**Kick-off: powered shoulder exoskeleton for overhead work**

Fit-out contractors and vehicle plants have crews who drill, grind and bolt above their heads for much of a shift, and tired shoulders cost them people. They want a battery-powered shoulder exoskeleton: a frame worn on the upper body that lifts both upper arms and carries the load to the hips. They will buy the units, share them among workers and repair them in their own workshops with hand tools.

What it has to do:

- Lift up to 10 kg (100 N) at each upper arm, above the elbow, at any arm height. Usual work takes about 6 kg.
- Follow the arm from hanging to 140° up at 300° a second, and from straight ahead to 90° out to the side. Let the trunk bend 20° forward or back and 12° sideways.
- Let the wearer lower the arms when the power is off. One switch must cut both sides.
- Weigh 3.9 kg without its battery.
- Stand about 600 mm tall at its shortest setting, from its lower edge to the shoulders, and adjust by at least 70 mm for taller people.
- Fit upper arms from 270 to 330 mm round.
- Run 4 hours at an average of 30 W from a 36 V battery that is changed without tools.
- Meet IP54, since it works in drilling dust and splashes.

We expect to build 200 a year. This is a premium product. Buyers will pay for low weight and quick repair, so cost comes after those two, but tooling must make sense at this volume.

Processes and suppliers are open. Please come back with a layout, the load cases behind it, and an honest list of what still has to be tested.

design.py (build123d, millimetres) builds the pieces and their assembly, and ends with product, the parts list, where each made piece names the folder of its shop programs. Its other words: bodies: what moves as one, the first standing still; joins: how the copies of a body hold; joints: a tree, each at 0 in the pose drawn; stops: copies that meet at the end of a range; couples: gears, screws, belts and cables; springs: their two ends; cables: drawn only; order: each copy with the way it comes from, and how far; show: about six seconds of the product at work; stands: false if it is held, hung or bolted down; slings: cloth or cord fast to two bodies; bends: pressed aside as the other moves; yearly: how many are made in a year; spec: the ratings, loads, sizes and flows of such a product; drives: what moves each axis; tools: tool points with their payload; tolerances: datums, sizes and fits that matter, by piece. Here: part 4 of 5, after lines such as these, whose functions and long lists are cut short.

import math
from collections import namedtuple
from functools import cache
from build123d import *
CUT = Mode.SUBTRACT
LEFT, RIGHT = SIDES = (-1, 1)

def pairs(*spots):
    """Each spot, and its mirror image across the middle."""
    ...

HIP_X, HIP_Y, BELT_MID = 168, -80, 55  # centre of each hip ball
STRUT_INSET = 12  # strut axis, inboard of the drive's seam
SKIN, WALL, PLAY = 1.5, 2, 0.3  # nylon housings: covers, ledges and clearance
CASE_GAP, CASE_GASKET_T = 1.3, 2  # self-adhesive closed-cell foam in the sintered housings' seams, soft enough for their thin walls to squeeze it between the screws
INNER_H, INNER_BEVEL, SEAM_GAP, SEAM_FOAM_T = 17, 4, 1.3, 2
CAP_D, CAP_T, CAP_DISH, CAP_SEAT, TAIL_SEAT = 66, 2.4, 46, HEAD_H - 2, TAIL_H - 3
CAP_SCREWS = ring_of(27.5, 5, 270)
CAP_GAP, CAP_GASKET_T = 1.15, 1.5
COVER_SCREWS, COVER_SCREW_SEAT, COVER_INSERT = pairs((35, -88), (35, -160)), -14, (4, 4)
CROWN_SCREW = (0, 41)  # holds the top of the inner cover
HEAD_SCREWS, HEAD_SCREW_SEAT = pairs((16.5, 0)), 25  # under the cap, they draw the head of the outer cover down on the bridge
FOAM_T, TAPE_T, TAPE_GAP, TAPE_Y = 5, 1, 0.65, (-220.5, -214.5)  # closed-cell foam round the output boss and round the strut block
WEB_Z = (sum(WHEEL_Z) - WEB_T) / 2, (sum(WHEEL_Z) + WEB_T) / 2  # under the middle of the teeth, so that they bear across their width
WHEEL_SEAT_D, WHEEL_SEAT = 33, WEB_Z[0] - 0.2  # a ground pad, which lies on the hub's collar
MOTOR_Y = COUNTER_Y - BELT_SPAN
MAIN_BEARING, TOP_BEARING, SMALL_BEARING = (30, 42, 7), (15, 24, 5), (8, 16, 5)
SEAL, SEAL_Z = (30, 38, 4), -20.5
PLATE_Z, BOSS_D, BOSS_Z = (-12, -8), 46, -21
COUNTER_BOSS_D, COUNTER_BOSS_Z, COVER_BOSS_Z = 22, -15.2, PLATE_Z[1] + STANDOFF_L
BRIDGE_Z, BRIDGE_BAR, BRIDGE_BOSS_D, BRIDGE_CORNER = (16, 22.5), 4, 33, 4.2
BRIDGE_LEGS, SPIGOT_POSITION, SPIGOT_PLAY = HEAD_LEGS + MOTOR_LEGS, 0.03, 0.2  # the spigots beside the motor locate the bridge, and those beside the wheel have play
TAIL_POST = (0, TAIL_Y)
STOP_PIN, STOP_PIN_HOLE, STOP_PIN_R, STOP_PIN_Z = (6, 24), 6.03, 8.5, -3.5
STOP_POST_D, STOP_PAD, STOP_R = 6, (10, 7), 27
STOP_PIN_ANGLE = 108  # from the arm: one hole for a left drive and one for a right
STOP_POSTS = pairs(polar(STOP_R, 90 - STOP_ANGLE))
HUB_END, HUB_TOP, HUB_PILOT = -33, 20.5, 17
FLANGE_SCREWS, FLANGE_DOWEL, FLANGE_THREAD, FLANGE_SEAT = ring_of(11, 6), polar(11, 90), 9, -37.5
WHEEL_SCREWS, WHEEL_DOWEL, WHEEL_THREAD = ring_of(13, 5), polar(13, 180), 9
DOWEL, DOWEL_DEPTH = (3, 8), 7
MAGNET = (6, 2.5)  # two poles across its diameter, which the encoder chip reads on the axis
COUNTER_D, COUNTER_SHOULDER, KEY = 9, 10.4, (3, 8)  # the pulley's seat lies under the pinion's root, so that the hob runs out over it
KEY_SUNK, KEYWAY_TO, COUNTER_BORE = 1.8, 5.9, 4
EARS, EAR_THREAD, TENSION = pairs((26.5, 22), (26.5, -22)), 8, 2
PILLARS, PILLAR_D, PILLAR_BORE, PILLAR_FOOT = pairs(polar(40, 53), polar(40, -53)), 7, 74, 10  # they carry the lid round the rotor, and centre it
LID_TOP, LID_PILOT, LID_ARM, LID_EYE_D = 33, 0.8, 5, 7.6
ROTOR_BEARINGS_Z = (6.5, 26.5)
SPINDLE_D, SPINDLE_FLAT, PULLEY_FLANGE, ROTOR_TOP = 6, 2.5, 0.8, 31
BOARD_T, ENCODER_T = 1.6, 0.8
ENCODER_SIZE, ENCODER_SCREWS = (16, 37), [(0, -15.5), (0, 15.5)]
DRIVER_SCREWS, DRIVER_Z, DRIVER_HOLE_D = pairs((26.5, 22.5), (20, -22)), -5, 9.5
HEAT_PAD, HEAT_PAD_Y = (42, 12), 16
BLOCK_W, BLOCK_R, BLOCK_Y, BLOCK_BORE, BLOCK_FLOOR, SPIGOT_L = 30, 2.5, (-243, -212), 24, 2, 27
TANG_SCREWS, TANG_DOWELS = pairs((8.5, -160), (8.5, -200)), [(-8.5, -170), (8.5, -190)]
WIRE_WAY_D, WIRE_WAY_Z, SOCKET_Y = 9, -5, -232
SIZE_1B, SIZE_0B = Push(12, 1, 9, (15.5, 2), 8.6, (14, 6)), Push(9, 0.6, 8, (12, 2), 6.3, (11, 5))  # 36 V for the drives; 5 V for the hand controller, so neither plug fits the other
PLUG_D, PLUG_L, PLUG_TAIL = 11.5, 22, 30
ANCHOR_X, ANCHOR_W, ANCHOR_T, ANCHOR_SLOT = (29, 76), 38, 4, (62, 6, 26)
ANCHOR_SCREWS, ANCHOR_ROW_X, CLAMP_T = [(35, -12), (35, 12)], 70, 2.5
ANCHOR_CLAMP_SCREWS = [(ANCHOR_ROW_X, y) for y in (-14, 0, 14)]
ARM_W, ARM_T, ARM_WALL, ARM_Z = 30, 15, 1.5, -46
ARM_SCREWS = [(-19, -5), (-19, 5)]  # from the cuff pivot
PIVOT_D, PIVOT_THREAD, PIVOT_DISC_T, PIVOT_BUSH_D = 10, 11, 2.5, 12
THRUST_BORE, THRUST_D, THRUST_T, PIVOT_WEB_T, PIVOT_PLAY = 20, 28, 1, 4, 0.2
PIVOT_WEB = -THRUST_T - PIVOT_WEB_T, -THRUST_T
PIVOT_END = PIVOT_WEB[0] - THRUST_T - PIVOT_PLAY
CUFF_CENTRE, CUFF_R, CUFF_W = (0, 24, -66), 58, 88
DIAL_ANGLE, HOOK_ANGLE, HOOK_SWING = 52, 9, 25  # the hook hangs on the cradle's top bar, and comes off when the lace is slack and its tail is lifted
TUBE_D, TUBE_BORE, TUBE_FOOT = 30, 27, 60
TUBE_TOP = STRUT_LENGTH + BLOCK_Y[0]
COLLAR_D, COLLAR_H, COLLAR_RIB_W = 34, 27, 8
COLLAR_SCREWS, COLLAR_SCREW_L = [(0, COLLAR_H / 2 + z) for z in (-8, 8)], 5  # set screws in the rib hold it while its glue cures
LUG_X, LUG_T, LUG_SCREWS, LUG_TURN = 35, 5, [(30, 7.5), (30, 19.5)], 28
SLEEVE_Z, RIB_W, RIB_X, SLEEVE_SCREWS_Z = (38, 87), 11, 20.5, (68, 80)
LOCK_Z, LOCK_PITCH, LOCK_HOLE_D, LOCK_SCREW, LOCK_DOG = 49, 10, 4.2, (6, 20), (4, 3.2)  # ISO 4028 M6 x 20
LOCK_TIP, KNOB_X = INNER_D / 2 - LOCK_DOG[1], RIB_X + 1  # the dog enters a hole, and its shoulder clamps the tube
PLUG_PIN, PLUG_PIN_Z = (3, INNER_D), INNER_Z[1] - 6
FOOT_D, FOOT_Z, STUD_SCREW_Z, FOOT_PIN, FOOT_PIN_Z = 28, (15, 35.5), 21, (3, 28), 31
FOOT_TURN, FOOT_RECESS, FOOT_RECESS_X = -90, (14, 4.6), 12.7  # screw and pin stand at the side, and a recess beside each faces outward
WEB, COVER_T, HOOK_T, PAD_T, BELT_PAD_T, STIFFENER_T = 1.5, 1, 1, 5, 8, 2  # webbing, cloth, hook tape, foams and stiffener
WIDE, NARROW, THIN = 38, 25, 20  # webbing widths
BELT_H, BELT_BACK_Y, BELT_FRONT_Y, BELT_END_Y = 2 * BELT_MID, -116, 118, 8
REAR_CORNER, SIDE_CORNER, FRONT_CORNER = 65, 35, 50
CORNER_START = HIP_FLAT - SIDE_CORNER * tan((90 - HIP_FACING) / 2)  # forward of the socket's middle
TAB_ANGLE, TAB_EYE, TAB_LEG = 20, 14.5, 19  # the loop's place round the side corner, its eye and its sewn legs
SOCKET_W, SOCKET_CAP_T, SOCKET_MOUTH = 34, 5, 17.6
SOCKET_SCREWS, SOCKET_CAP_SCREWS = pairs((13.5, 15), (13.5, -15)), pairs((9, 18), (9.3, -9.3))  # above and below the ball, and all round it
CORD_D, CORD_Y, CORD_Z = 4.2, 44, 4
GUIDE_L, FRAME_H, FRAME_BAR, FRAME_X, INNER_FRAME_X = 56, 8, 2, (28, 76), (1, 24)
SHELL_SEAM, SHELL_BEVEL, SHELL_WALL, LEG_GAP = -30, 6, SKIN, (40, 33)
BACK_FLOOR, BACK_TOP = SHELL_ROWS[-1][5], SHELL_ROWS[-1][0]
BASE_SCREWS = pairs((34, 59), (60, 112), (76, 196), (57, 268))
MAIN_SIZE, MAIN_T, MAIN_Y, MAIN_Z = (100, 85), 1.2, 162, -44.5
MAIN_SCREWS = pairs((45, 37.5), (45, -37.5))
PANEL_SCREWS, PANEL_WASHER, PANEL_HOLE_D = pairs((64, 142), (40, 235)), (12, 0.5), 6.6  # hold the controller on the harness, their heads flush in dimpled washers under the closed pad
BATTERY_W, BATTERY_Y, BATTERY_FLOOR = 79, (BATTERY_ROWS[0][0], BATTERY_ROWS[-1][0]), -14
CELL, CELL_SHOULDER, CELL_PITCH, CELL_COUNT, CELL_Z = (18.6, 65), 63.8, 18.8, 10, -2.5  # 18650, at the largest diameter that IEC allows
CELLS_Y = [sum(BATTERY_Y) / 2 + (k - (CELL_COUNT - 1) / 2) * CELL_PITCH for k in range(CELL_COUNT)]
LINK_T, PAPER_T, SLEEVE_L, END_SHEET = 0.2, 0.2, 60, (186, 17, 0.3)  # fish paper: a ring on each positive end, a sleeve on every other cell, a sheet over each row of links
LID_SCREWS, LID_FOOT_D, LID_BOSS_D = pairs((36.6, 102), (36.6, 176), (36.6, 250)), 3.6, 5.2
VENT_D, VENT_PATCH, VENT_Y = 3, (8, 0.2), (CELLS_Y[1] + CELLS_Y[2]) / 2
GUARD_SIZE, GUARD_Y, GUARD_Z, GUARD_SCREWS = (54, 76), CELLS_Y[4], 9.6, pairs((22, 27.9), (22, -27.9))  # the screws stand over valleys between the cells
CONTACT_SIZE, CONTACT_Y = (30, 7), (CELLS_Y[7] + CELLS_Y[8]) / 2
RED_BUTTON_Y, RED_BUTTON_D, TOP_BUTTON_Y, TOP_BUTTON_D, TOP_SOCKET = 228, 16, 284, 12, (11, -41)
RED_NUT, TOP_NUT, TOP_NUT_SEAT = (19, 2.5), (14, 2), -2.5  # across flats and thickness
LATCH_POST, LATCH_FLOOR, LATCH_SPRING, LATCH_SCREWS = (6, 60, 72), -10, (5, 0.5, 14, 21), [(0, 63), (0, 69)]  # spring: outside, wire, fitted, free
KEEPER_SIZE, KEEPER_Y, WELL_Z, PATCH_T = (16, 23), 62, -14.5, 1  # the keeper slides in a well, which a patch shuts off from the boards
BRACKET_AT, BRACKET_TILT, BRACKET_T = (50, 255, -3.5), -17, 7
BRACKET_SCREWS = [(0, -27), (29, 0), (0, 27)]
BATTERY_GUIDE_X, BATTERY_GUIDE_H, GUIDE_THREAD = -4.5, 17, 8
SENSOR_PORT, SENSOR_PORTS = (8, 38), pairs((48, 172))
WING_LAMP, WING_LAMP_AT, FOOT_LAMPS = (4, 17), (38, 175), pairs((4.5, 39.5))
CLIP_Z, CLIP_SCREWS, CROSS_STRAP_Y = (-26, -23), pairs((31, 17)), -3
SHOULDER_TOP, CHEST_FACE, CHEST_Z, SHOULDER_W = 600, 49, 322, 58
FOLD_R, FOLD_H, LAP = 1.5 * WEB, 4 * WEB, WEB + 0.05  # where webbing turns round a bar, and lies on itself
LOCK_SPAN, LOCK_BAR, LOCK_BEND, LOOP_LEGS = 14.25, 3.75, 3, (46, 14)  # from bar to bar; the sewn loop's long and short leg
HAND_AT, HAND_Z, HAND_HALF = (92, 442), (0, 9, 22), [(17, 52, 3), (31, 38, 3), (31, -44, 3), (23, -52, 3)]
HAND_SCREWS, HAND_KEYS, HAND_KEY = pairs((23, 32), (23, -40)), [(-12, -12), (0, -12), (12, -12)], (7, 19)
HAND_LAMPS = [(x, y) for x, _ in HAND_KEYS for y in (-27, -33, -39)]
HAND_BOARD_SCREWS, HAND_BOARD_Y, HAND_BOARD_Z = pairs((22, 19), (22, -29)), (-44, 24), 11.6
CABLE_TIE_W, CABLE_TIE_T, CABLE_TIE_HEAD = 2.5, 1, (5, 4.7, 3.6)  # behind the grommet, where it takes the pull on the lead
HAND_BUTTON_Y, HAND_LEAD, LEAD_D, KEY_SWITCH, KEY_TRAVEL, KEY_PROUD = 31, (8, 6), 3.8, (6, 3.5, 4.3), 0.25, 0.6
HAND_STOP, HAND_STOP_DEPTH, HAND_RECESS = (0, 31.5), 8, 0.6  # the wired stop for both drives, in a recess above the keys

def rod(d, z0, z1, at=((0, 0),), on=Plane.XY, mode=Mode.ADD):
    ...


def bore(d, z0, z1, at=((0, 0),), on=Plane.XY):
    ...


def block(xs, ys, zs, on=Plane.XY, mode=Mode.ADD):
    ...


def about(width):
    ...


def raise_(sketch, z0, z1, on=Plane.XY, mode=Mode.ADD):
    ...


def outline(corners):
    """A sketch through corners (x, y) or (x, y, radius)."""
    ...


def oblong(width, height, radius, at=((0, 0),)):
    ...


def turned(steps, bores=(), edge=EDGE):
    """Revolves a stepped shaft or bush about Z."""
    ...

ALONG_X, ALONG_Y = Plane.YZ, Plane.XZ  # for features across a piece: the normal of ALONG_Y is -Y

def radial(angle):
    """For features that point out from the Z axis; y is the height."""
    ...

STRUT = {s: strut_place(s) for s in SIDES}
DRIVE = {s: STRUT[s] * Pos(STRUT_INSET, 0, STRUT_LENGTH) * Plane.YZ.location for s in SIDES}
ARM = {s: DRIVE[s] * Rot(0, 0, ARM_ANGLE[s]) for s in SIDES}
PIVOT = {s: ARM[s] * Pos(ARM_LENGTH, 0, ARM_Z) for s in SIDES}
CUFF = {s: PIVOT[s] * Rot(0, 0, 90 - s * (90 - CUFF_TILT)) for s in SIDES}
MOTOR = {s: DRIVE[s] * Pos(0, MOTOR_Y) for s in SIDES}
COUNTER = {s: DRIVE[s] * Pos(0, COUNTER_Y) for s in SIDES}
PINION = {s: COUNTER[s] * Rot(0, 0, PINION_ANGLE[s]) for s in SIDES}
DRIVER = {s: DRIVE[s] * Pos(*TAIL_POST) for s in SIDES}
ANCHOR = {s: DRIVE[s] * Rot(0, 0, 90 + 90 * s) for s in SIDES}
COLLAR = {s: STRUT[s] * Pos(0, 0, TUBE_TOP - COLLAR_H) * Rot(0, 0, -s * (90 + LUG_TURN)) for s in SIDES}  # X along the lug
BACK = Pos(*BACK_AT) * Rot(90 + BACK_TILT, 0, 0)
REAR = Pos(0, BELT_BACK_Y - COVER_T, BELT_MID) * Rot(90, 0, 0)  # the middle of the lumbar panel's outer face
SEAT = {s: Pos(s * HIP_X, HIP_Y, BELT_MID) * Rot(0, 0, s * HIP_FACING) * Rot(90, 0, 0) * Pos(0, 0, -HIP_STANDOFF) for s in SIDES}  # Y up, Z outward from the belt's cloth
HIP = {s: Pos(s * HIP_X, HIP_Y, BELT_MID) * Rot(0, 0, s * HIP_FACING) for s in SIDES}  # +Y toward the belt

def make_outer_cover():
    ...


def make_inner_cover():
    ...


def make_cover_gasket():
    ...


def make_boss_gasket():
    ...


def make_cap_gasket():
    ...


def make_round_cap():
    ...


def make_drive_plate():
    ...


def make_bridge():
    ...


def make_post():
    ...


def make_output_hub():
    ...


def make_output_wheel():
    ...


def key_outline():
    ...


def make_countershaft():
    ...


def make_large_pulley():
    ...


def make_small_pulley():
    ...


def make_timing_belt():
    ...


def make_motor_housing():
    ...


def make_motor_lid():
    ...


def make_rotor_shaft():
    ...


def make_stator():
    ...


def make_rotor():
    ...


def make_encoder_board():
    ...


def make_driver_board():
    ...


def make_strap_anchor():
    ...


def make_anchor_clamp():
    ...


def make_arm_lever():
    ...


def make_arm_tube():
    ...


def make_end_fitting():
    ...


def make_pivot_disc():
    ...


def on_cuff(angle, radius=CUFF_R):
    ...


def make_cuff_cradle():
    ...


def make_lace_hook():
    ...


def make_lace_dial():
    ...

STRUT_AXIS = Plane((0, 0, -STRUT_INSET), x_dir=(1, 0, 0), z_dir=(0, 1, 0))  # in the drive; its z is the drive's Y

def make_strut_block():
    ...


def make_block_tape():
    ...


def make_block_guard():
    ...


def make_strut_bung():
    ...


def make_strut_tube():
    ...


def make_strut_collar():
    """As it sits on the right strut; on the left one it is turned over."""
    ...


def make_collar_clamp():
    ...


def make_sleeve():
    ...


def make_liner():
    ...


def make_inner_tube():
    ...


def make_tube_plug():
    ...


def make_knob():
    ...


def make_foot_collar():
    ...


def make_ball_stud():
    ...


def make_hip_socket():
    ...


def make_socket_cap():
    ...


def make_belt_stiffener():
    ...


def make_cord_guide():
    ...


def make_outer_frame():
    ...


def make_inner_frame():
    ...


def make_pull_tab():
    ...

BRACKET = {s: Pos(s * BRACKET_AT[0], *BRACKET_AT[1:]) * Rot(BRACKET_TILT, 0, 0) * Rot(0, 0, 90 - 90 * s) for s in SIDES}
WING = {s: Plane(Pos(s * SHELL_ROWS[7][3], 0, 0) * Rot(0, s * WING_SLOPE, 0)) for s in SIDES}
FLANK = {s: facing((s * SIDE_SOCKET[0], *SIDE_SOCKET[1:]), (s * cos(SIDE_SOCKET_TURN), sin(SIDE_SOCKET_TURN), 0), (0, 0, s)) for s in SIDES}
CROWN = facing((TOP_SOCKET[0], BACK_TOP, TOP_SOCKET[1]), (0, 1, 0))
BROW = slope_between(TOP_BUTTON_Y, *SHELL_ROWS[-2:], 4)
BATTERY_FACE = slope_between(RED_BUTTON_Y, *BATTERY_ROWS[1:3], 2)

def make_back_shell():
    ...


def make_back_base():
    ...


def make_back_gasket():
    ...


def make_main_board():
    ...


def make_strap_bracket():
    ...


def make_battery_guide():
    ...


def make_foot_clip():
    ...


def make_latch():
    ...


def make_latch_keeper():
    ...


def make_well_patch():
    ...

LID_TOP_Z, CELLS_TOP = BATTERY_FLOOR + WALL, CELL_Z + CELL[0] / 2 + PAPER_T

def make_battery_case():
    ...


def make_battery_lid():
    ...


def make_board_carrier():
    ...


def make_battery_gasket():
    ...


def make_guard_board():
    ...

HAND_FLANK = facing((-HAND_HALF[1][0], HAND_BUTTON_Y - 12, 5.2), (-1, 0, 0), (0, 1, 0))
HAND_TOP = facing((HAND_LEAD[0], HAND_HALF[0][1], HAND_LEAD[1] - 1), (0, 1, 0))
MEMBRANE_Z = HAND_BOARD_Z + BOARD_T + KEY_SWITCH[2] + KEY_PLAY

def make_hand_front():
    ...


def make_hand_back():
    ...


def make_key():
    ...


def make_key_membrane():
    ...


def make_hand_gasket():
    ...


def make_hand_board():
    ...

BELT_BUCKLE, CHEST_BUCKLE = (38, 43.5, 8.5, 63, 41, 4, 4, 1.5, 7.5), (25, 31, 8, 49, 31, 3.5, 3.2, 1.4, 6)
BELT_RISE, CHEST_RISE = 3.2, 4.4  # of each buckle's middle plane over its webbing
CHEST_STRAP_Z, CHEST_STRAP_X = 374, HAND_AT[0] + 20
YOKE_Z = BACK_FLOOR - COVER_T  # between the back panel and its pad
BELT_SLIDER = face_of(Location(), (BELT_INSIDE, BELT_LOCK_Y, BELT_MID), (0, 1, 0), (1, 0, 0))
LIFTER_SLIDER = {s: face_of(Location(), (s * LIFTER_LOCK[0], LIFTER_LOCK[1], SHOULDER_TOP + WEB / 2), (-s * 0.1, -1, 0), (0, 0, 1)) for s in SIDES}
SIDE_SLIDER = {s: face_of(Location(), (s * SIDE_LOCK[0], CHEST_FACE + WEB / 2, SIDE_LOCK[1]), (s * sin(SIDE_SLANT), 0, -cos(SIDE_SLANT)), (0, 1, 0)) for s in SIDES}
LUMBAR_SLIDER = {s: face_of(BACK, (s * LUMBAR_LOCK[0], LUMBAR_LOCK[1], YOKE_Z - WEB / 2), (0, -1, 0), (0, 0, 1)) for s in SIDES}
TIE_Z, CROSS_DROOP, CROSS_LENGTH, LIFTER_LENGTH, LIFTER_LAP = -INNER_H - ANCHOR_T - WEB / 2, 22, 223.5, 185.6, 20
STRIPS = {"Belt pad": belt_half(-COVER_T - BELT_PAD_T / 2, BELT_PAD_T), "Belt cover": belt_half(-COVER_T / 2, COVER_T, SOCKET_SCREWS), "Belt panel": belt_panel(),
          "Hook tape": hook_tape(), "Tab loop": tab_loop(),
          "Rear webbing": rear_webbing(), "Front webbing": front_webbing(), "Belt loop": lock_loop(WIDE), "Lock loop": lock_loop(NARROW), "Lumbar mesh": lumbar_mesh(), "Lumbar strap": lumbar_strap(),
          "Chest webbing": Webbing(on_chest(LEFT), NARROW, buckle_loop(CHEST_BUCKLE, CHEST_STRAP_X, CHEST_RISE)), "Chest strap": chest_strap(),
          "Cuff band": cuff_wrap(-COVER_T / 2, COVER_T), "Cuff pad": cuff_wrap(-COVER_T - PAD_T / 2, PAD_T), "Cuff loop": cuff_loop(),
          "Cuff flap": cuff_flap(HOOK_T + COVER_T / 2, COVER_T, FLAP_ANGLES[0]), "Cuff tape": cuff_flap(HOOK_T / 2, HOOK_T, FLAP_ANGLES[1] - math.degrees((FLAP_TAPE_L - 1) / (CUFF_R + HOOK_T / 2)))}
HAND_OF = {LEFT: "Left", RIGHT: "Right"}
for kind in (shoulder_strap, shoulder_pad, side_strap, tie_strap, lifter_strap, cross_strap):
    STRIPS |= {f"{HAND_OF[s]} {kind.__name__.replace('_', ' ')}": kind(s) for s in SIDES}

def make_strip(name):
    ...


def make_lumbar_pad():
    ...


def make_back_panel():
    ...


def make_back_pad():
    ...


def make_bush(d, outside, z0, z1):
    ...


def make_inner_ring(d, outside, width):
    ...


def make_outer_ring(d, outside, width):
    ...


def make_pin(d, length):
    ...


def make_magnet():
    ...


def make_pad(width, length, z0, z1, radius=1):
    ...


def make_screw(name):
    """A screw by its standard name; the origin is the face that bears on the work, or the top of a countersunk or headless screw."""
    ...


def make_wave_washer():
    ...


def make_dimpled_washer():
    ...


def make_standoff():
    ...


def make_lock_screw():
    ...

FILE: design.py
def make_shaft_key():
    with BuildPart() as key:
        raise_(key_outline(), COUNTER_D / 2 - KEY_SUNK, COUNTER_D / 2 - KEY_SUNK + KEY[0], radial(0))
    return key.part


def make_panel_socket(size):
    with BuildPart() as socket:
        turned([(size.thread, -size.length, size.ring[1])], edge=0.3)
        bore(size.nose + 0.1, -6.5, size.ring[1])
        bore(size.nose + 1, -5, -3)  # the plug's latch catches here
    return socket.part


def make_socket_ring(size):
    outside, thickness = size.ring
    with BuildPart() as ring:
        turned([(outside, 0, thickness)], edge=0.3)
        bore(size.thread, 0, thickness)
        block(about(outside), about(1.5), (thickness - 0.7, thickness), mode=CUT)
    return ring.part


def make_socket_insert(size):
    return make_bush(size.thread, size.insert[0], -size.insert[1], 0)


def plug_nose(size):
    rod(size.nose, -6.5, size.ring[1])
    turned([(size.nose + 0.8, -4.8, -3.1)], edge=0.15)


def make_elbow_plug():
    bend = PLUG_L - PLUG_D / 2
    with BuildPart() as plug:
        plug_nose(SIZE_1B)
        turned([(PLUG_D - 1, SIZE_1B.ring[1], 4), (PLUG_D, 4, 10), (PLUG_D - 1, 10, 11), (PLUG_D + 0.5, 11, PLUG_L + 1)], edge=0.5)
        rod(9, 0, PLUG_TAIL - 11, [(0, bend)], ALONG_Y)
    return plug.part


def make_straight_plug():
    with BuildPart() as plug:
        plug_nose(SIZE_0B)
        turned([(8.8, SIZE_0B.ring[1], 15), (7.6, 15, 17), (8.6, 17, 25)], edge=0.4)
    return plug.part


def make_boot():
    with BuildPart() as boot:
        revolve(outline([(2, 0), (4, 0), (3.8, 4), (2.7, 20), (2, 20)]).moved(Plane.XZ.location), axis=Axis.Z)
    return boot.part


def make_button(d, depth):
    with BuildPart() as button:
        turned([(d, -depth, 0), (d * 1.25, 0, 1.6)], edge=0.6)
        bore(d * 0.78, 0, 1.6)
    return button.part


def make_button_face(d):
    with BuildPart() as face:
        turned([(d * 0.76, 0, 2)], edge=0.5)
    return face.part


def make_panel_nut(d, flats, thickness):
    with BuildPart() as nut:
        with BuildSketch():
            RegularPolygon(flats / 2, 6, major_radius=False)
            Circle(d / 2, mode=CUT)
        extrude(amount=thickness)
    return nut.part


def make_lead_tie():
    r, (length, _, height) = LEAD_D / 2, CABLE_TIE_HEAD
    with BuildPart() as tie:
        with Locations((-r - CABLE_TIE_T / 2, 0, -r - height / 2)):
            Box(*CABLE_TIE_HEAD)
            fillet(tie.edges().filter_by(Axis.Z), length / 5)
            fillet(tie.faces().sort_by(Axis.Z)[0].edges(), CABLE_TIE_T / 3)
            Box(2 * CABLE_TIE_T, CABLE_TIE_W + 0.6, height, mode=CUT)
            Box(CABLE_TIE_T, CABLE_TIE_W, height)  # the tail, cut flush
        with BuildSketch(ALONG_Y):
            for reach, mode in ((r + CABLE_TIE_T, Mode.ADD), (r, CUT)):
                Circle(reach, mode=mode)
                Rectangle(reach, reach, align=Align.MAX, mode=mode)
        extrude(amount=CABLE_TIE_W / 2, both=True)
    return tie.part


def make_sensor_port():
    with BuildPart() as port:
        raise_(oblong(*SENSOR_PORT, SENSOR_PORT[0]), -5, 1.2)
        bore(4.6, 0.6, 1.2, [(0, -14), (0, 14)])
        bore(2.6, 0.4, 1.2, [(0, 4 * k) for k in range(-2, 3)])
    return port.part


def make_spring_contact():
    with BuildPart() as contact:
        raise_(oblong(*CONTACT_SIZE, 1), -6.4, -0.4)
        rod(2, -0.4, 0, [(5.5 * k, 0) for k in range(-2, 3)])
    return contact.part


def make_pack_contact():
    side = CELL[1] / 2 + 1
    with BuildPart() as contact:
        raise_(oblong(*CONTACT_SIZE, 1), 0, WALL)
        block((-10, side + 1), about(5), (WALL, WALL + 1))  # flat leads under the cells and up their side
        block((side, side + 1), about(5), (WALL, GUARD_Z - BATTERY_FLOOR))
    return contact.part


def make_key_switch():
    size, body, _ = KEY_SWITCH
    side = size / 2
    leg = outline([(side - 0.3, 1), (side - 0.3, 1.3), (side + 0.7, 1.3), (side + 0.7, 0.3), (side + 1.5, 0.3), (side + 1.5, 0), (side + 0.4, 0), (side + 0.4, 1)])
    with BuildPart() as switch:
        block(about(size), about(size), (0, body - 0.4))
        block(about(size - 0.3), about(size - 0.3), (body - 0.4, body))
        rod(0.14 * size, body, body + 0.2, pairs((0.38 * size, 0.38 * size), (0.38 * size, -0.38 * size)))
        bore(3.7, body - 1.3, body + 1.3)
        for y in about(4.5):
            raise_(leg, y - 0.35, y + 0.35, ALONG_Y)
        mirror(about=Plane.YZ)
    return switch.part


def make_key_switch_button():
    _, body, height = KEY_SWITCH
    with BuildPart() as button:
        rod(3.5, body - 0.8, height)
        chamfer(button.faces().sort_by(Axis.Z)[-1].edges(), 0.15)
    return button.part


def make_cell():
    with BuildPart() as cell:
        turned([(CELL[0], 0, CELL_SHOULDER), (6.6, CELL_SHOULDER, CELL[1])])
    return cell.part


def make_buckle_socket(strap, width, height, length, socket, slot, bar_w, wall, mouth):
    deep = socket - 1.6 * bar_w - slot
    with BuildPart() as half:
        with BuildSketch():
            with Locations((-socket / 2, 0)):
                RectangleRounded(socket, width, 0.1 * width)
            with Locations(*[(-mouth - 0.45 * (deep - mouth), side * width * 0.62) for side in SIDES]):  # bays for the fingers
                Ellipse(0.42 * (deep - mouth), 0.27 * width, mode=CUT)
        extrude(amount=height / 2, both=True)
        raise_(outline([(0, -height / 2), (0, height / 2), (-deep * 0.7, height / 2), (-socket, 0.22 * height), (-socket, -0.22 * height), (-deep * 0.7, -height / 2)]), -width, width, ALONG_Y, Mode.INTERSECT)
        block((-deep, 0), about(0.84 * width), about(height - 2 * wall), mode=CUT)
        block((-mouth - 0.86 * (deep - mouth), -mouth), about(width + 1), about(height - 2 * wall), mode=CUT)
        block((bar_w - socket, bar_w + slot - socket), about(strap + 1), about(height), mode=CUT)
    return half.part


def make_buckle_plug(strap, width, height, length, socket, slot, bar_w, wall, mouth):
    tip, base, arm, thick = socket - 1.6 * bar_w - slot - 1, length - socket, 0.42 * width - 0.2, 0.09 * width
    prong = [(1, arm - thick), (1, arm), (-mouth - 0.2, arm), (-mouth - 0.2, width / 2), (-(mouth + tip) / 2, 0.47 * width), (-tip, 0.24 * width), (-tip, 0.17 * width), (-(mouth + tip) / 2, arm - thick)]
    with BuildPart() as half:
        raise_(outline([(0.1, -height / 2), (0.1, height / 2), (0.2 * base, height / 2), (base, 0.2 * height), (base, -0.2 * height), (0.2 * base, -height / 2)]), *about(width), ALONG_Y)
        for side in SIDES:
            raise_(outline([(x, side * y) for x, y in prong]), *about(height - 2 * wall - 0.4))
        block((1 - 0.84 * tip, 1), about(0.12 * width), about(height - 2 * wall - 0.4))
        for k in (1, 2):
            block((base - k * (bar_w + slot), base - k * (bar_w + slot) + slot), about(strap + 1), about(height), mode=CUT)
    return half.part


def make_slider(strap):
    """A ladder lock: a sewn loop holds its rear bar, and the strap turns round the middle bar and runs out under the thumb bar, which bites on it."""
    nose, inset = 18.5, LOCK_BEND - WEB / 2 - LOCK_BAR / 2
    with BuildPart() as slider:
        raise_(oblong(2 * nose, strap + 8, 3), WEB / 2, FOLD_H)
        block(about(2 * nose), about(strap + 1.6), (-WEB, FOLD_H), mode=CUT)
        raise_(oblong(LOCK_BAR, FOLD_H - WEB, WEB, [(-inset, FOLD_H / 2), (inset - LOCK_SPAN, FOLD_H / 2)]), *about(strap + 2), ALONG_Y)
        raise_(outline([(9, LAP + WEB / 2, 1), (14, LAP + WEB / 2, 3), (nose, FOLD_H - 1.5), (nose, FOLD_H), (9, FOLD_H - 1, 1)]), *about(strap + 2), ALONG_Y)
    return slider.part


# ======== Places
OVER = Rot(180, 0, 0)
HAND = Pos(HAND_AT[0], CHEST_FACE, HAND_AT[1]) * Rot(-90, 0, 0) * Rot(0, 0, 180)
ON_STOP = HAND * Pos(*HAND_STOP, HAND_Z[2] - HAND_RECESS)
BLOCK_FACE = Pos(0, SOCKET_Y, BLOCK_W / 2 - STRUT_INSET)
BLOCK_PLUG = {s: DRIVE[s] * BLOCK_FACE for s in SIDES}
FLANK_PLUG = {s: BACK * FLANK[s].location * Rot(0, 0, 180) for s in SIDES}
BOOT_AT = Pos(0, 11 - PLUG_TAIL, PLUG_L - PLUG_D / 2) * Rot(90, 0, 0)

TOP_PLUG = BACK * CROWN.location
OUTWARD = {s: STRUT[s] * radial(0).location for s in SIDES}  # Y up the strut, Z outward
SIDEWAYS = {s: STRUT[s] * radial(FOOT_TURN).location for s in SIDES}
ON_BRACKET = {s: BACK * BRACKET[s] for s in SIDES}
ON_WING = {s: BACK * WING[s].location * Pos(s * WING_LAMP_AT[0], WING_LAMP_AT[1]) for s in SIDES}
COLLAR_SEAT = {s: STRUT[s] * Pos(0, 0, TUBE_TOP - COLLAR_H / 2) * Rot(90 - 90 * s, 0, 0) * Pos(0, 0, -COLLAR_H / 2) for s in SIDES}
ON_LUG = {s: COLLAR[s] * Plane.XZ.location for s in SIDES}
ON_REAR = {s: REAR * Rot(0, 0, 90 - 90 * s) for s in SIDES}
ON_SEAT = {s: SEAT[s] * Rot(0, 0, 90 - 90 * s) for s in SIDES}  # X forward
PATCH, TAB = ({s: ON_SEAT[s] * Pos(CORNER_START, 0, -SIDE_CORNER) * Rot(0, angle, 0) * Pos(0, 0, SIDE_CORNER + rise) for s in SIDES}
              for angle, rise in ((TAB_ANGLE, 0), (TAB_ANGLE + 9, HOOK_T + LAP + WEB + FRAME_H / 2 + 1.5)))
SLIDERS = {s: (LIFTER_SLIDER[s], SIDE_SLIDER[s], LUMBAR_SLIDER[s]) for s in SIDES}
MIRROR = {LEFT: Pos(0, 0, BELT_MID) * Rot(0, 180, 0) * Pos(0, 0, -BELT_MID), RIGHT: Location()}
BELT_CLASP = Pos(BELT_BUCKLE[4] - BELT_BUCKLE[3] / 2, BELT_FRONT_Y + BELT_RISE, BELT_MID) * Rot(90, 0, 0)
CHEST_CLASP = Pos(CHEST_BUCKLE[4] - CHEST_BUCKLE[3] / 2, CHEST_FACE + WEB / 2 + CHEST_RISE, CHEST_STRAP_Z) * Rot(90, 0, 0)
CELL_PLACES = [Pos(0, y, CELL_Z) * Rot(0, 90 * (-1) ** k, 0) * Pos(0, 0, -CELL[1] / 2) for k, y in enumerate(CELLS_Y)]
LINK_PLACES = [Pos((-1) ** k * CELL[1] / 2, y + CELL_PITCH / 2, CELL_Z) * Rot(0, 90 * (-1) ** k, 0) for k, y in enumerate(CELLS_Y[:-1])]
TAB_PLACES = [Pos(-CELL[1] / 2, y, CELL_Z + 3.5) * Rot(0, -90, 0) for y in (CELLS_Y[0], CELLS_Y[-1])]
SHEET_PLACES = [Pos(s * (CELL[1] / 2 + LINK_T), sum(BATTERY_Y) / 2, CELL_Z + 0.5) * Rot(0, 90 * s, 0) for s in SIDES]
ON_HOOK, ON_DIAL = on_cuff(HOOK_ANGLE), on_cuff(DIAL_ANGLE, CUFF_R + HOOK_T + COVER_T)
ENCODER_FLIP = Pos(0, 0, ENCODER_T) * Rot(0, 180, 0)


def spots(points, z, turn=Location()):
    return [Pos(x, y, z) * turn for x, y in points]


def both(frames, part, *places):
    """Copies on the left side, then on the right."""
    return [frames[s] * place * part for s in SIDES for place in places or [Location()]]


def many(frame, part, places):
    return [frame * place * part for place in places]


def strip(name):
    return STRIPS[name].place * make_strip(name)


def screw(name):
    return make_screw(SCREWS[name])


# Machine screws go in with medium threadlocker.
SCREWS = {"Post screw": "ISO7380 M3x8", "Motor screw": "ISO7380 M3x10", "Motor lid screw": "ISO10642 M3x10", "Wheel screw": "ISO4762 M4x10",
          "Output encoder screw": "ISO7045 M2x5", "Rotor encoder screw": "ISO7045 M2x4", "Driver screw": "ISO7380 M3x8", "Tang screw": "ISO10642 M4x10",
          "Head screw": "ISO7380 M3x8", "Crown screw": "ISO7380 M3x6", "Pivot screw": "ISO7380 M5x12", "Cover screw": "ISO7380 M3x10", "Tail screw": "ISO4762 M3x10", "Cap screw": "TAPPING 2.2x6.5", "Anchor screw": "ISO7380 M4x14", "Blanking screw": "ISO7380 M4x10",
          "Anchor clamp screw": "ISO7380 M3x10", "Collar clamp screw": "ISO7380 M3x8", "Flange screw": "ISO4762 M4x12", "Arm screw": "ISO10642 M3x10",
          "Collar screw": f"ISO4026 M3x{COLLAR_SCREW_L}", "Sleeve screw": "ISO10642 M3x8", "Stud screw": "ISO10642 M3x16", "Socket screw": "WOOD 3x10", "Socket cap screw": "WOOD 3x12",
          "Base screw": "TAPPING 2.9x13", "Main board screw": "TAPPING 2.2x6.5", "Panel screw": "WOOD 3x10", "Bracket screw": "TAPPING 2.9x13", "Guide screw": "ISO7380 M3x12", "Clip screw": "WOOD 3x12",
          "Latch screw": "TAPPING 2.2x6.5", "Battery screw": "WOOD 2x8", "Guard board screw": "TAPPING 2.2x6.5", "Hand screw": "WOOD 2x12", "Hand board screw": "TAPPING 2.2x6.5"}

if __name__ == "__main__":
    key, encoder, magnet, dowel = make_key(), make_encoder_board(), make_magnet(), make_pin(*DOWEL)
    small_inner, small_outer = make_inner_ring(*SMALL_BEARING), make_outer_ring(*SMALL_BEARING)
    socket, ring, elbow, boot = make_panel_socket(SIZE_1B), make_socket_ring(SIZE_1B), make_elbow_plug(), make_boot()
    main_bearing_at, top_bearing_at = Pos(0, 0, PLATE_Z[1] - MAIN_BEARING[2]), Pos(0, 0, BRIDGE_Z[0])
    counter_bearings_at = [Pos(0, 0, PLATE_Z[1] - SMALL_BEARING[2]), top_bearing_at]
    rotor_bearings_at = [Pos(0, 0, z) for z in ROTOR_BEARINGS_Z]
    clamp_z = TIE_Z - LAP - WEB / 2 - CLAMP_T
    lug_face = LUG_T / 2 + WEB
    assembly = Compound(children=[
        # hip belt
        strip("Belt panel"),  # Belt panel-1
        REAR * Pos(0, 0, -COVER_T - BELT_PAD_T) * make_lumbar_pad(),  # Lumbar pad-1
        *both(MIRROR, strip("Belt pad")),  # Belt pad
        *both(MIRROR, strip("Belt cover")),  # Belt cover
        strip("Rear webbing"),  # Rear webbing-1
        *both(MIRROR, strip("Front webbing")),  # Front webbing
        *both(MIRROR, make_slider(WIDE), BELT_SLIDER),  # Belt slider
        *both(MIRROR, strip("Belt loop"), BELT_SLIDER),  # Belt loop
        BELT_CLASP * make_buckle_socket(*BELT_BUCKLE),  # Belt buckle socket-1
        BELT_CLASP * make_buckle_plug(*BELT_BUCKLE),  # Belt buckle plug-1
        *both(SEAT, make_belt_stiffener(), Pos(0, 0, -COVER_T - STIFFENER_T)),  # Belt stiffener
        *both(SEAT, make_cord_guide(), Pos(0, CORD_Y), Rot(0, 0, 180) * Pos(0, CORD_Y)),  # Cord guide
        *both(ON_REAR, make_outer_frame()),  # Outer frame
        *both(ON_REAR, make_inner_frame()),  # Inner frame
        *both(TAB, make_pull_tab()),  # Pull tab
        *both(ON_SEAT, strip("Hook tape")),  # Hook tape
        *both(PATCH, strip("Tab loop")),  # Tab loop
        *both(HIP, make_hip_socket()),  # Hip socket
        *both(SEAT, screw("Socket screw"), *spots(SOCKET_SCREWS, -COVER_T - STIFFENER_T, OVER)),  # Socket screw
        *both(HIP, make_socket_cap()),  # Socket cap
        *both(HIP, screw("Socket cap screw"), *spots(SOCKET_CAP_SCREWS, SOCKET_CAP_T)),  # Socket cap screw
        # struts
        *both(STRUT, make_ball_stud()),  # Ball stud
        *both(STRUT, make_foot_collar()),  # Foot collar
        *both(SIDEWAYS, screw("Stud screw"), Pos(0, STUD_SCREW_Z, FOOT_D / 2)),  # Stud screw
        *both(SIDEWAYS, make_pin(*FOOT_PIN), Pos(0, FOOT_PIN_Z, -FOOT_PIN[1] / 2)),  # Foot pin
        *both(STRUT, make_inner_tube()),  # Inner tube
        *both(STRUT, make_tube_plug()),  # Tube plug
        *both(OUTWARD, make_pin(*PLUG_PIN), Pos(0, PLUG_PIN_Z, -PLUG_PIN[1] / 2)),  # Plug pin
        *both(STRUT, make_liner()),  # Liner
        *both(STRUT, make_sleeve()),  # Sleeve
        *both(OUTWARD, screw("Sleeve screw"), *[Pos(0, z, RIB_X) for z in SLEEVE_SCREWS_Z]),  # Sleeve screw
        *both(OUTWARD, dowel, Pos(0, LOCK_Z, -COLLAR_D / 2)),  # Guide pin
        *both(OUTWARD, make_lock_screw(), Pos(0, LOCK_Z, LOCK_TIP)),  # Lock screw
        *both(OUTWARD, make_knob(), Pos(0, LOCK_Z, KNOB_X) * Rot(0, 0, 15)),  # Knob
        *both(STRUT, make_strut_tube()),  # Strut tube
        *both(COLLAR_SEAT, make_strut_collar()),  # Strut collar
        *both(COLLAR_SEAT, screw("Collar screw"), *[radial(0).location * place for place in spots(COLLAR_SCREWS, TUBE_D / 2 + COLLAR_SCREW_L)]),  # Collar screw
        *[ON_LUG[s] * Pos(0, 0, -s * (lug_face + CLAMP_T / 2) - CLAMP_T / 2) * make_collar_clamp() for s in SIDES],  # Collar clamp
        *[ON_LUG[s] * Pos(x, z, -s * (lug_face + CLAMP_T)) * Rot(90 + 90 * s, 0, 0) * screw("Collar clamp screw") for s in SIDES for x, z in LUG_SCREWS],  # Collar clamp screw
        *both(DRIVE, make_strut_block()),  # Strut block
        *both(DRIVE, make_strut_bung(), STRUT_AXIS.offset(BLOCK_Y[0] - SPIGOT_L + 2).location),  # Strut bung
        *both(DRIVE, dowel, *spots(TANG_DOWELS, PLATE_Z[1] - DOWEL[1] - 0.5)),  # Tang dowel
        *both(DRIVE, screw("Tang screw"), *spots(TANG_SCREWS, PLATE_Z[1])),  # Tang screw
        # drive frames
        *both(DRIVE, make_drive_plate()),  # Drive plate
        *both(DRIVE, make_bush(*SEAL[:2], SEAL_Z, SEAL_Z + SEAL[2])),  # Output seal
        *both(DRIVE, make_outer_ring(*MAIN_BEARING), main_bearing_at),  # Main bearing outer
        *both(DRIVE, make_inner_ring(*MAIN_BEARING), main_bearing_at),  # Main bearing inner
        *both(DRIVE, make_outer_ring(*TOP_BEARING), top_bearing_at),  # Top bearing outer
        *both(DRIVE, make_inner_ring(*TOP_BEARING), top_bearing_at),  # Top bearing inner
        *both(COUNTER, small_outer, *counter_bearings_at),  # Counter bearing outer
        *both(COUNTER, small_inner, *counter_bearings_at),  # Counter bearing inner
        *both(DRIVE, make_bush(STOP_POST_D, STOP_PAD[0], 0, STOP_PAD[1]), *spots(STOP_POSTS, PLATE_Z[1])),  # Stop pad
        *both(DRIVE, make_post(), Pos(*TAIL_POST)),  # Post
        *both(DRIVE, screw("Post screw"), *spots(BRIDGE_LEGS + [TAIL_POST], PLATE_Z[0], OVER)),  # Post screw
        *both(DRIVE, make_bridge()),  # Bridge
        # gearing
        *both(ARM, make_output_hub()),  # Output hub
        *[ARM[s] * radial(s * STOP_PIN_ANGLE).location * Pos(0, STOP_PIN_Z, STOP_PIN_R) * make_pin(*STOP_PIN) for s in SIDES],  # Stop pin
        *both(ARM, make_output_wheel()),  # Output wheel
        *both(ARM, dowel, Pos(*WHEEL_DOWEL, WHEEL_SEAT - 5)),  # Wheel dowel
        *both(ARM, screw("Wheel screw"), *spots(WHEEL_SCREWS, WEB_Z[1])),  # Wheel screw
        *both(ARM, magnet, Pos(0, 0, HUB_TOP - MAGNET[1])),  # Output magnet
        *both(PINION, make_countershaft()),  # Countershaft
        *both(PINION, make_shaft_key()),  # Shaft key
        *both(PINION, make_large_pulley()),  # Large pulley
        *both(COUNTER, make_timing_belt()),  # Timing belt
        # motors
        *both(MOTOR, make_motor_housing()),  # Motor housing
        *both(MOTOR, screw("Motor screw"), *spots(EARS, PLATE_Z[0], OVER)),  # Motor screw
        *both(MOTOR, make_stator()),  # Stator
        *both(MOTOR, make_rotor()),  # Rotor
        *both(MOTOR, make_rotor_shaft()),  # Rotor shaft
        *both(MOTOR, make_small_pulley()),  # Small pulley
        *both(MOTOR, small_outer, *rotor_bearings_at),  # Rotor bearing outer
        *both(MOTOR, small_inner, *rotor_bearings_at),  # Rotor bearing inner
        *both(MOTOR, magnet, Pos(0, 0, ROTOR_TOP - MAGNET[1])),  # Rotor magnet
        *both(MOTOR, make_motor_lid()),  # Motor lid
        *both(MOTOR, screw("Motor lid screw"), *spots(PILLARS, LID_TOP)),  # Motor lid screw
        # boards of the drives
        *both(DRIVE, encoder, Pos(0, 0, BRIDGE_Z[1]) * ENCODER_FLIP, Pos(0, MOTOR_Y, LID_TOP) * ENCODER_FLIP),  # Encoder board
        *both(DRIVE, screw("Output encoder screw"), *spots(ENCODER_SCREWS, BRIDGE_Z[1] + ENCODER_T)),  # Output encoder screw
        *both(MOTOR, screw("Rotor encoder screw"), *spots(ENCODER_SCREWS, LID_TOP + ENCODER_T)),  # Rotor encoder screw
        *both(DRIVER, make_pad(*HEAT_PAD, PLATE_Z[1], DRIVER_Z), Pos(0, HEAT_PAD_Y)),  # Thermal pad
        *both(DRIVER, make_bush(3.2, 6, PLATE_Z[1], DRIVER_Z), *spots(DRIVER_SCREWS, 0)),  # Board spacer
        *both(DRIVER, make_driver_board(), Pos(0, 0, DRIVER_Z)),  # Driver board
        *both(DRIVER, screw("Driver screw"), *spots(DRIVER_SCREWS, DRIVER_Z + BOARD_T)),  # Driver screw
        # drive covers
        *both(DRIVE, make_boss_gasket(), Pos(0, 0, (PLATE_Z[0] - INNER_H + SKIN - FOAM_T) / 2)),  # Boss gasket
        *both(DRIVE, make_block_tape()),  # Block tape
        *both(DRIVE, make_block_guard()),  # Block guard
        *both(DRIVE, make_inner_cover()),  # Inner cover
        *both(DRIVE, make_cover_gasket(), Pos(0, 0, -(SEAM_GAP + SEAM_FOAM_T) / 2)),  # Cover gasket
        *both(DRIVE, make_outer_cover()),  # Outer cover
        *both(DRIVE, make_bush(3, COVER_INSERT[0], -COVER_INSERT[1], 0), *spots(COVER_SCREWS, COVER_BOSS_Z, OVER)),  # Cover insert
        *both(DRIVE, make_standoff(), *spots(COVER_SCREWS, COVER_BOSS_Z, OVER)),  # Cover standoff
        *both(DRIVE, screw("Cover screw"), *spots(COVER_SCREWS, COVER_SCREW_SEAT, OVER)),  # Cover screw
        *both(DRIVE, screw("Crown screw"), *spots([CROWN_SCREW], COVER_SCREW_SEAT, OVER)),  # Crown screw
        *both(DRIVE, screw("Head screw"), *spots(HEAD_SCREWS, HEAD_SCREW_SEAT)),  # Head screw
        *both(DRIVER, make_bush(3.2, 7, 0, 0.5), Pos(0, 0, TAIL_SEAT)),  # Tail washer
        *both(DRIVER, screw("Tail screw"), Pos(0, 0, TAIL_SEAT + 0.5)),  # Tail screw
        *both(DRIVE, make_cap_gasket(), Pos(0, 0, CAP_SEAT + (CAP_GAP - CAP_GASKET_T) / 2)),  # Cap gasket
        *both(DRIVE, make_round_cap(), Pos(0, 0, CAP_SEAT)),  # Round cap
        *both(DRIVE, screw("Cap screw"), *spots(CAP_SCREWS, CAP_SEAT + CAP_T / 2)),  # Cap screw
        *both(ANCHOR, make_strap_anchor()),  # Strap anchor
        *both(ANCHOR, screw("Anchor screw"), *spots(ANCHOR_SCREWS, -INNER_H - ANCHOR_T, OVER)),  # Anchor screw
        *both(ANCHOR, screw("Blanking screw"), *spots([(-x, y) for x, y in ANCHOR_SCREWS], -INNER_H, OVER)),  # Blanking screw
        *both(ANCHOR, make_anchor_clamp(), Pos(0, 0, clamp_z)),  # Anchor clamp
        *both(ANCHOR, screw("Anchor clamp screw"), *spots(ANCHOR_CLAMP_SCREWS, clamp_z, OVER)),  # Anchor clamp screw
        # arms and cuffs
        *both(ARM, make_arm_lever()),  # Arm lever
        *both(ARM, dowel, Pos(*FLANGE_DOWEL, HUB_END - 3)),  # Flange dowel
        *both(ARM, screw("Flange screw"), *spots(FLANGE_SCREWS, FLANGE_SEAT, OVER)),  # Flange screw
        *both(PIVOT, make_arm_tube()),  # Arm tube
        *both(PIVOT, make_end_fitting()),  # End fitting
        *both(PIVOT, screw("Arm screw"), *spots(ARM_SCREWS, ARM_T)),  # Arm screw
        *both(PIVOT, make_wave_washer(), Pos(0, 0, PIVOT_END)),  # Wave washer
        *both(PIVOT, make_pivot_disc(), Pos(0, 0, PIVOT_END - PIVOT_DISC_T)),  # Pivot disc
        *both(PIVOT, screw("Pivot screw"), Pos(0, 0, PIVOT_END - PIVOT_DISC_T) * OVER),  # Pivot screw
        *both(CUFF, make_cuff_cradle()),  # Cuff cradle
        *both(CUFF, make_bush(PIVOT_D + 0.05, PIVOT_BUSH_D, *PIVOT_WEB)),  # Pivot bush
        *both(CUFF, make_bush(THRUST_BORE, THRUST_D, 0, THRUST_T), Pos(0, 0, PIVOT_WEB[1]), Pos(0, 0, PIVOT_WEB[0]) * OVER),  # Thrust washer
        *both(CUFF, strip("Cuff band")),  # Cuff band
        *both(CUFF, strip("Cuff pad")),  # Cuff pad
        *both(CUFF, strip("Cuff loop")),  # Cuff loop
        *both(CUFF, strip("Cuff tape")),  # Cuff tape
        *both(CUFF, strip("Cuff flap")),  # Cuff flap
        *both(CUFF, make_lace_hook(), ON_HOOK),  # Lace hook
        *both(CUFF, make_lace_dial(), ON_DIAL),  # Lace dial
        # back controller
        BACK * make_back_shell(),  # Back shell-1
        BACK * Pos(0, 0, SHELL_SEAM - CASE_GASKET_T) * make_back_gasket(),  # Back gasket-1
        BACK * make_back_base(),  # Back base-1
        *many(BACK, screw("Base screw"), spots(BASE_SCREWS, SHELL_SEAM - 3.5, OVER)),  # Base screw
        BACK * Pos(0, MAIN_Y, MAIN_Z) * make_main_board(),  # Main board-1
        *many(BACK * Pos(0, MAIN_Y), screw("Main board screw"), spots(MAIN_SCREWS, MAIN_Z + MAIN_T)),  # Main board screw
        *both(ON_BRACKET, make_strap_bracket()),  # Strap bracket
        *both(ON_BRACKET, screw("Bracket screw"), *spots(BRACKET_SCREWS, BRACKET_T - 2.5)),  # Bracket screw
        *both(ON_BRACKET, make_battery_guide(), Pos(BATTERY_GUIDE_X, 0)),  # Battery guide
        *both(ON_BRACKET, screw("Guide screw"), Pos(BATTERY_GUIDE_X, 0, -6) * OVER),  # Guide screw
        BACK * make_foot_clip(),  # Foot clip-1
        *many(BACK, screw("Clip screw"), spots(CLIP_SCREWS, CLIP_Z[0], OVER)),  # Clip screw
        BACK * make_latch(),  # Latch-1
        BACK * Pos(0, LATCH_POST[1], LATCH_FLOOR + LATCH_SPRING[0] / 2 + 0.3) * Rot(90, 0, 0) * make_bush(LATCH_SPRING[0] - 2 * LATCH_SPRING[1], LATCH_SPRING[0], 0, LATCH_SPRING[2]),  # Latch spring-1
        BACK * make_latch_keeper(),  # Latch keeper-1
        *many(BACK, screw("Latch screw"), spots(LATCH_SCREWS, LATCH_FLOOR - 0.2 - WALL, OVER)),  # Latch screw
        BACK * Pos(0, 0, WELL_Z - PATCH_T) * make_well_patch(),  # Well patch-1
        BACK * Pos(0, CONTACT_Y, BATTERY_FLOOR) * make_spring_contact(),  # Spring contact-1
        *many(BACK, make_sensor_port(), spots(SENSOR_PORTS, 0)),  # Sensor port
        *both(ON_WING, make_pad(*WING_LAMP, -4, 0.3)),  # Wing lamp
        *many(BACK, make_pad(6, 3, -3.5, -0.3), spots(FOOT_LAMPS, 0)),  # Foot lamp
        BACK * BROW.location * make_button(TOP_BUTTON_D, 10),  # Top button-1
        BACK * BROW.location * make_button_face(TOP_BUTTON_D),  # Top button face-1
        BACK * BROW.location * Pos(0, 0, TOP_NUT_SEAT - TOP_NUT[1]) * make_panel_nut(TOP_BUTTON_D, *TOP_NUT),  # Top button nut-1
        *[place * socket for s in SIDES for place in (BLOCK_PLUG[s], FLANK_PLUG[s])],  # Drive socket
        *[place * ring for s in SIDES for place in (BLOCK_PLUG[s], FLANK_PLUG[s])],  # Socket ring
        *[place * elbow for s in SIDES for place in (BLOCK_PLUG[s], FLANK_PLUG[s])],  # Elbow plug
        *[place * BOOT_AT * boot for s in SIDES for place in (BLOCK_PLUG[s], FLANK_PLUG[s])],  # Elbow boot
        *both(FLANK_PLUG, make_socket_insert(SIZE_1B)),  # Socket insert
        TOP_PLUG * make_socket_insert(SIZE_0B),  # Top insert-1
        TOP_PLUG * make_panel_socket(SIZE_0B),  # Top socket-1
        TOP_PLUG * make_socket_ring(SIZE_0B),  # Top ring-1
        TOP_PLUG * make_straight_plug(),  # Top plug-1
        TOP_PLUG * Pos(0, 0, 25) * boot,  # Top boot-1
        # battery
        BACK * make_battery_case(),  # Battery case-1
        BACK * Pos(0, 0, LID_TOP_Z) * make_battery_gasket(),  # Battery gasket-1
        BACK * make_battery_lid(),  # Battery lid-1
        *many(BACK, screw("Battery screw"), spots(LID_SCREWS, BATTERY_FLOOR, OVER)),  # Battery screw
        *many(BACK, make_cell(), CELL_PLACES),  # Cell
        *many(BACK, make_bush(9, CELL[0] - 0.4, CELL_SHOULDER, CELL_SHOULDER + PAPER_T), CELL_PLACES),  # Cell ring
        *many(BACK, make_bush(CELL[0] + 0.02, CELL[0] + 2 * PAPER_T, (CELL[1] - SLEEVE_L) / 2, (CELL[1] + SLEEVE_L) / 2), CELL_PLACES[::2]),  # Cell sleeve
        *many(BACK, make_pad(8, CELL_PITCH + 7, 0, LINK_T), LINK_PLACES),  # Cell link
        *many(BACK, make_pad(15, 7, 0, LINK_T), TAB_PLACES),  # Cell tab
        *many(BACK, make_pad(END_SHEET[1], END_SHEET[0], 0, END_SHEET[2]), SHEET_PLACES),  # End sheet
        BACK * Pos(0, VENT_Y, LID_TOP_Z) * make_bush(0, VENT_PATCH[0], 0, VENT_PATCH[1]),  # Vent patch-1
        BACK * make_board_carrier(),  # Board carrier-1
        BACK * Pos(0, CONTACT_Y, BATTERY_FLOOR) * make_pack_contact(),  # Pack contact-1
        BACK * Pos(0, GUARD_Y, GUARD_Z) * make_guard_board(),  # Guard board-1
        *many(BACK * Pos(0, GUARD_Y), screw("Guard board screw"), spots(GUARD_SCREWS, GUARD_Z + BOARD_T)),  # Guard board screw
        BACK * BATTERY_FACE.location * make_button(RED_BUTTON_D, 15),  # Power button-1
        BACK * BATTERY_FACE.location * make_button_face(RED_BUTTON_D),  # Power button face-1
        BACK * BATTERY_FACE.location * Pos(0, 0, -1.1 * SKIN - RED_NUT[1]) * make_panel_nut(RED_BUTTON_D, *RED_NUT),  # Power button nut-1
        # hand controller
        HAND * make_hand_back(),  # Hand back-1
        HAND * Pos(0, 0, HAND_Z[1]) * make_hand_gasket(),  # Hand gasket-1
        HAND * make_hand_front(),  # Hand front-1
        *many(HAND, screw("Hand screw"), spots(HAND_SCREWS, 0, OVER)),  # Hand screw
        HAND * Pos(0, 0, HAND_BOARD_Z) * make_hand_board(),  # Hand board-1
        *many(HAND, screw("Hand board screw"), spots(HAND_BOARD_SCREWS, HAND_BOARD_Z, OVER)),  # Hand board screw
        *many(HAND, make_key_switch(), spots(HAND_KEYS, HAND_BOARD_Z + BOARD_T)),  # Key switch
        *many(HAND, make_key_switch_button(), spots(HAND_KEYS, HAND_BOARD_Z + BOARD_T)),  # Key switch button
        HAND * Pos(0, 0, MEMBRANE_Z) * make_key_membrane(),  # Key membrane-1
        HAND * Pos(*HAND_KEYS[0]) * key,  # Blue key-1
        HAND * Pos(*HAND_KEYS[1]) * key,  # Green key-1
        HAND * Pos(*HAND_KEYS[2]) * key,  # Red key-1
        *many(HAND, make_bush(0, 3, -7, 0.3), spots(HAND_LAMPS, HAND_Z[2])),  # Lamp lens
        HAND * HAND_FLANK.location * make_pad(12, 5, -6, 1, 3),  # Side button-1
        ON_STOP * make_button(TOP_BUTTON_D, HAND_STOP_DEPTH),  # Stop button-1
        ON_STOP * make_button_face(TOP_BUTTON_D),  # Stop button face-1
        ON_STOP * Pos(0, 0, HAND_RECESS - WALL - TOP_NUT[1]) * make_panel_nut(TOP_BUTTON_D, *TOP_NUT),  # Stop button nut-1
        HAND * HAND_TOP.location * make_bush(LEAD_D, 5.5, -3, 8),  # Lead grommet-1
        HAND * HAND_TOP.location * Pos(0, 0, -3 - CABLE_TIE_HEAD[1] / 2) * Rot(0, 0, 90) * Rot(90, 0, 0) * make_lead_tie(),  # Lead tie-1

        # harness
        BACK * Pos(0, 0, BACK_FLOOR - COVER_T) * make_back_panel(),  # Back panel-1
        *many(BACK, make_dimpled_washer(), spots(PANEL_SCREWS, YOKE_Z, OVER)),  # Panel washer
        *many(BACK, screw("Panel screw"), spots(PANEL_SCREWS, YOKE_Z - PANEL_WASHER[1], OVER)),  # Panel screw
        BACK * Pos(0, 0, YOKE_Z - PAD_T) * make_back_pad(),  # Back pad-1
        strip("Lumbar mesh"),  # Lumbar mesh-1
        strip("Left shoulder strap"),  # Left shoulder strap-1
        strip("Right shoulder strap"),  # Right shoulder strap-1
        strip("Left shoulder pad"),  # Left shoulder pad-1
        strip("Right shoulder pad"),  # Right shoulder pad-1
        strip("Left side strap"),  # Left side strap-1
        strip("Right side strap"),  # Right side strap-1
        *both(LUMBAR_SLIDER, strip("Lumbar strap")),  # Lumbar strap
        strip("Left tie strap"),  # Left tie strap-1
        strip("Right tie strap"),  # Right tie strap-1
        strip("Left lifter strap"),  # Left lifter strap-1
        strip("Right lifter strap"),  # Right lifter strap-1
        strip("Left cross strap"),  # Left cross strap-1
        strip("Right cross strap"),  # Right cross strap-1
        *many(Location(), make_slider(NARROW), SLIDERS[LEFT] + SLIDERS[RIGHT]),  # Strap slider
        *many(Location(), strip("Lock loop"), SLIDERS[LEFT] + SLIDERS[RIGHT]),  # Lock loop
        strip("Chest webbing"),  # Chest webbing-1
        strip("Chest strap"),  # Chest strap-1
        CHEST_CLASP * make_buckle_socket(*CHEST_BUCKLE),  # Chest buckle socket-1
        CHEST_CLASP * make_buckle_plug(*CHEST_BUCKLE),  # Chest buckle plug-1
    ])


# ======== Product
def made(material, finish, *names, **more):
    return {name: {"folder": name.lower().replace(" ", "_"), "material": material, "finish": finish, **more} for name in names}


def bought(what, material, finish, **grams):
    return {name.replace("_", " "): {"bought": what, "material": material, "finish": finish, "grams": mass} for name, mass in grams.items()}


def standard(what, *names, **more):
    return {name: {"bought": what, **more} for name in names}


def thread(d, pitch, start, end, male=True):
    return [{"male": male, "d": d, "pitch": pitch, "from": start, "to": end}]


def both_hands(*kinds):
    return [f"{hand} {kind}" for kind in kinds for hand in HAND_OF.values()]


ALLOY, NYLON, BRIGHT, DARK = "aluminium 7075-T6", "PA12", "aluminium", "#232326 anodised aluminium"
GREY, SLATE, CHARCOAL, BLACK, CLOTH = "#838c96 paint", "#4d545c paint", "#45464a plastic", "#26262a plastic", "#1b1b1f fabric"
MOTOR_NAME = "frameless outer-rotor torque motor 71 x 8, bore 42, 36 slots, 42 poles, 0.7 N m, 2 N m peak, 0.09 N m/A, 0.16 N m per root watt, with thermistor"
PIECES = {
    **made("PA6", "#838c96 plastic", "Outer cover"),
    **made("PA6", CHARCOAL, "Inner cover"),
    **made(NYLON, GREY, "Back shell"),
    **made(NYLON, SLATE, "Back base"),
    **made(NYLON, CHARCOAL, "Round cap", "Cuff cradle", "Lace hook", "Pull tab", "Block guard"),
    **made(NYLON, "#5d5f63 plastic", "Outer frame", "Inner frame", "Cord guide", "Foot clip"),
    **made(NYLON, "#77797d plastic", "Latch", "Latch keeper"),
    **made(NYLON, "#36353c plastic", "Battery case", "Battery lid", "Board carrier"),
    **made(NYLON, BLACK, "Hip socket", "Socket cap", "Strap bracket", "Hand front", "Hand back"),
    **{f"{colour.title()} key": {"folder": "key", "material": NYLON, "finish": f"{colour} plastic"} for colour in ("blue", "green", "red")},
    **made(ALLOY, BRIGHT, "Drive plate", "Bridge", "Post", "Output hub", "Large pulley", "Rotor shaft", "Arm lever", "Strut block"),
    **made("aluminium 6061-T6", BRIGHT, "Motor housing", "Motor lid", "End fitting", "Strut collar", "Sleeve", "Strap anchor", "Battery guide"),
    **made("aluminium 6061-T6", DARK, "Foot collar", "Inner tube"),
    **made(ALLOY, DARK, "Ball stud"),
    **made("aluminium 6061-T6", "#1f66c4 anodised aluminium", "Knob"),
    **made("aluminium 5052-H32", BRIGHT, "Anchor clamp", "Collar clamp"),
    **made("aluminium 6061-T6", BRIGHT, "Pivot disc", "Belt stiffener"),
    **made("case-hardening steel 16MnCr5", "blackened steel", "Output wheel", "Countershaft"),
    **made("acetal (POM)", BLACK, "Liner", "Tube plug"),
    **made("stainless steel 304", "stainless steel", "Latch spring"),
    **made("rubber EPDM", "black rubber", "Cap gasket", "Well patch", "Key membrane"),
    **made("foam", "black rubber", "Back gasket", "Battery gasket", "Hand gasket"),
    **made("FR4", "green", "Driver board", "Encoder board", "Main board", "Guard board", "Hand board"),
    **made("foam", CLOTH, "Cover gasket", "Boss gasket", "Strut bung", "Belt pad", "Lumbar pad", "Back pad", "Cuff pad", *both_hands("shoulder pad")),
    **made("fabric", CLOTH, "Belt cover", "Belt panel", "Back panel", "Lumbar mesh", "Cuff band", "Cuff flap", *both_hands("shoulder strap")),
    **made("fabric", "#2b2b2f fabric", "Rear webbing", "Front webbing", "Belt loop", "Lock loop", "Tab loop", "Cuff loop", "Lumbar strap", "Chest webbing", "Chest strap",
           *both_hands("side strap", "tie strap", "lifter strap", "cross strap")),
    **{name: {"bought": size, "finish": "steel" if name in ("Tail screw", "Arm screw") else "blackened steel"} for name, size in SCREWS.items()},
    **standard("BEARING 688", "Counter bearing outer", "Counter bearing inner", "Rotor bearing outer", "Rotor bearing inner"),
    **standard("BEARING 6802", "Top bearing outer", "Top bearing inner"),
    **standard("ISO2338 3x8", "Tang dowel", "Wheel dowel", "Flange dowel", "Guide pin"),
    **standard("ISO2338 3x24", "Plug pin"),
    **standard("ISO2338 3x28", "Foot pin"),
    **standard("INSERT M3x4", "Cover insert"),
    **standard("ISO7089 M3", "Tail washer"),
    **bought("encoder magnet, disc 6 x 2.5, diametrically magnetised, neodymium N35SH", "neodymium", "nickel", Output_magnet=0.53, Rotor_magnet=0.53),
    **bought("lithium-ion cell 18650, 3.6 V, 3.4 Ah, 15 A", "steel", "nickel", Cell=46),
    **bought("sealed ball bearing 6806-2RS, 30 x 42 x 7", "bearing steel", "ground steel", Main_bearing_outer=15, Main_bearing_inner=10),
    **bought("lip seal 30 x 38 x 4, springless", "rubber NBR", "black rubber", Output_seal=3),
    **bought("wave spring washer 10 x 16 x 0.2, for 10 mm shaft, 30 N", "spring steel", "steel", Wave_washer=0.2),
    **bought("plain bearing bush 10 x 12 x 4, self-lubricating polymer", "PTFE-filled acetal", "#c9c4b4 plastic", Pivot_bush=0.2),
    **bought("thrust washer 20 x 28 x 1, self-lubricating polymer", "PTFE-filled acetal", "#c9c4b4 plastic", Thrust_washer=0.45),
    **bought("hardened dowel pin 6 m6 x 24, steel, ISO 8734", "hardened steel, 60 HRC", "ground steel", Stop_pin=5.3),
    **bought("rubber sleeve 6 x 10 x 7", "rubber NBR", "black rubber", Stop_pad=0.4),
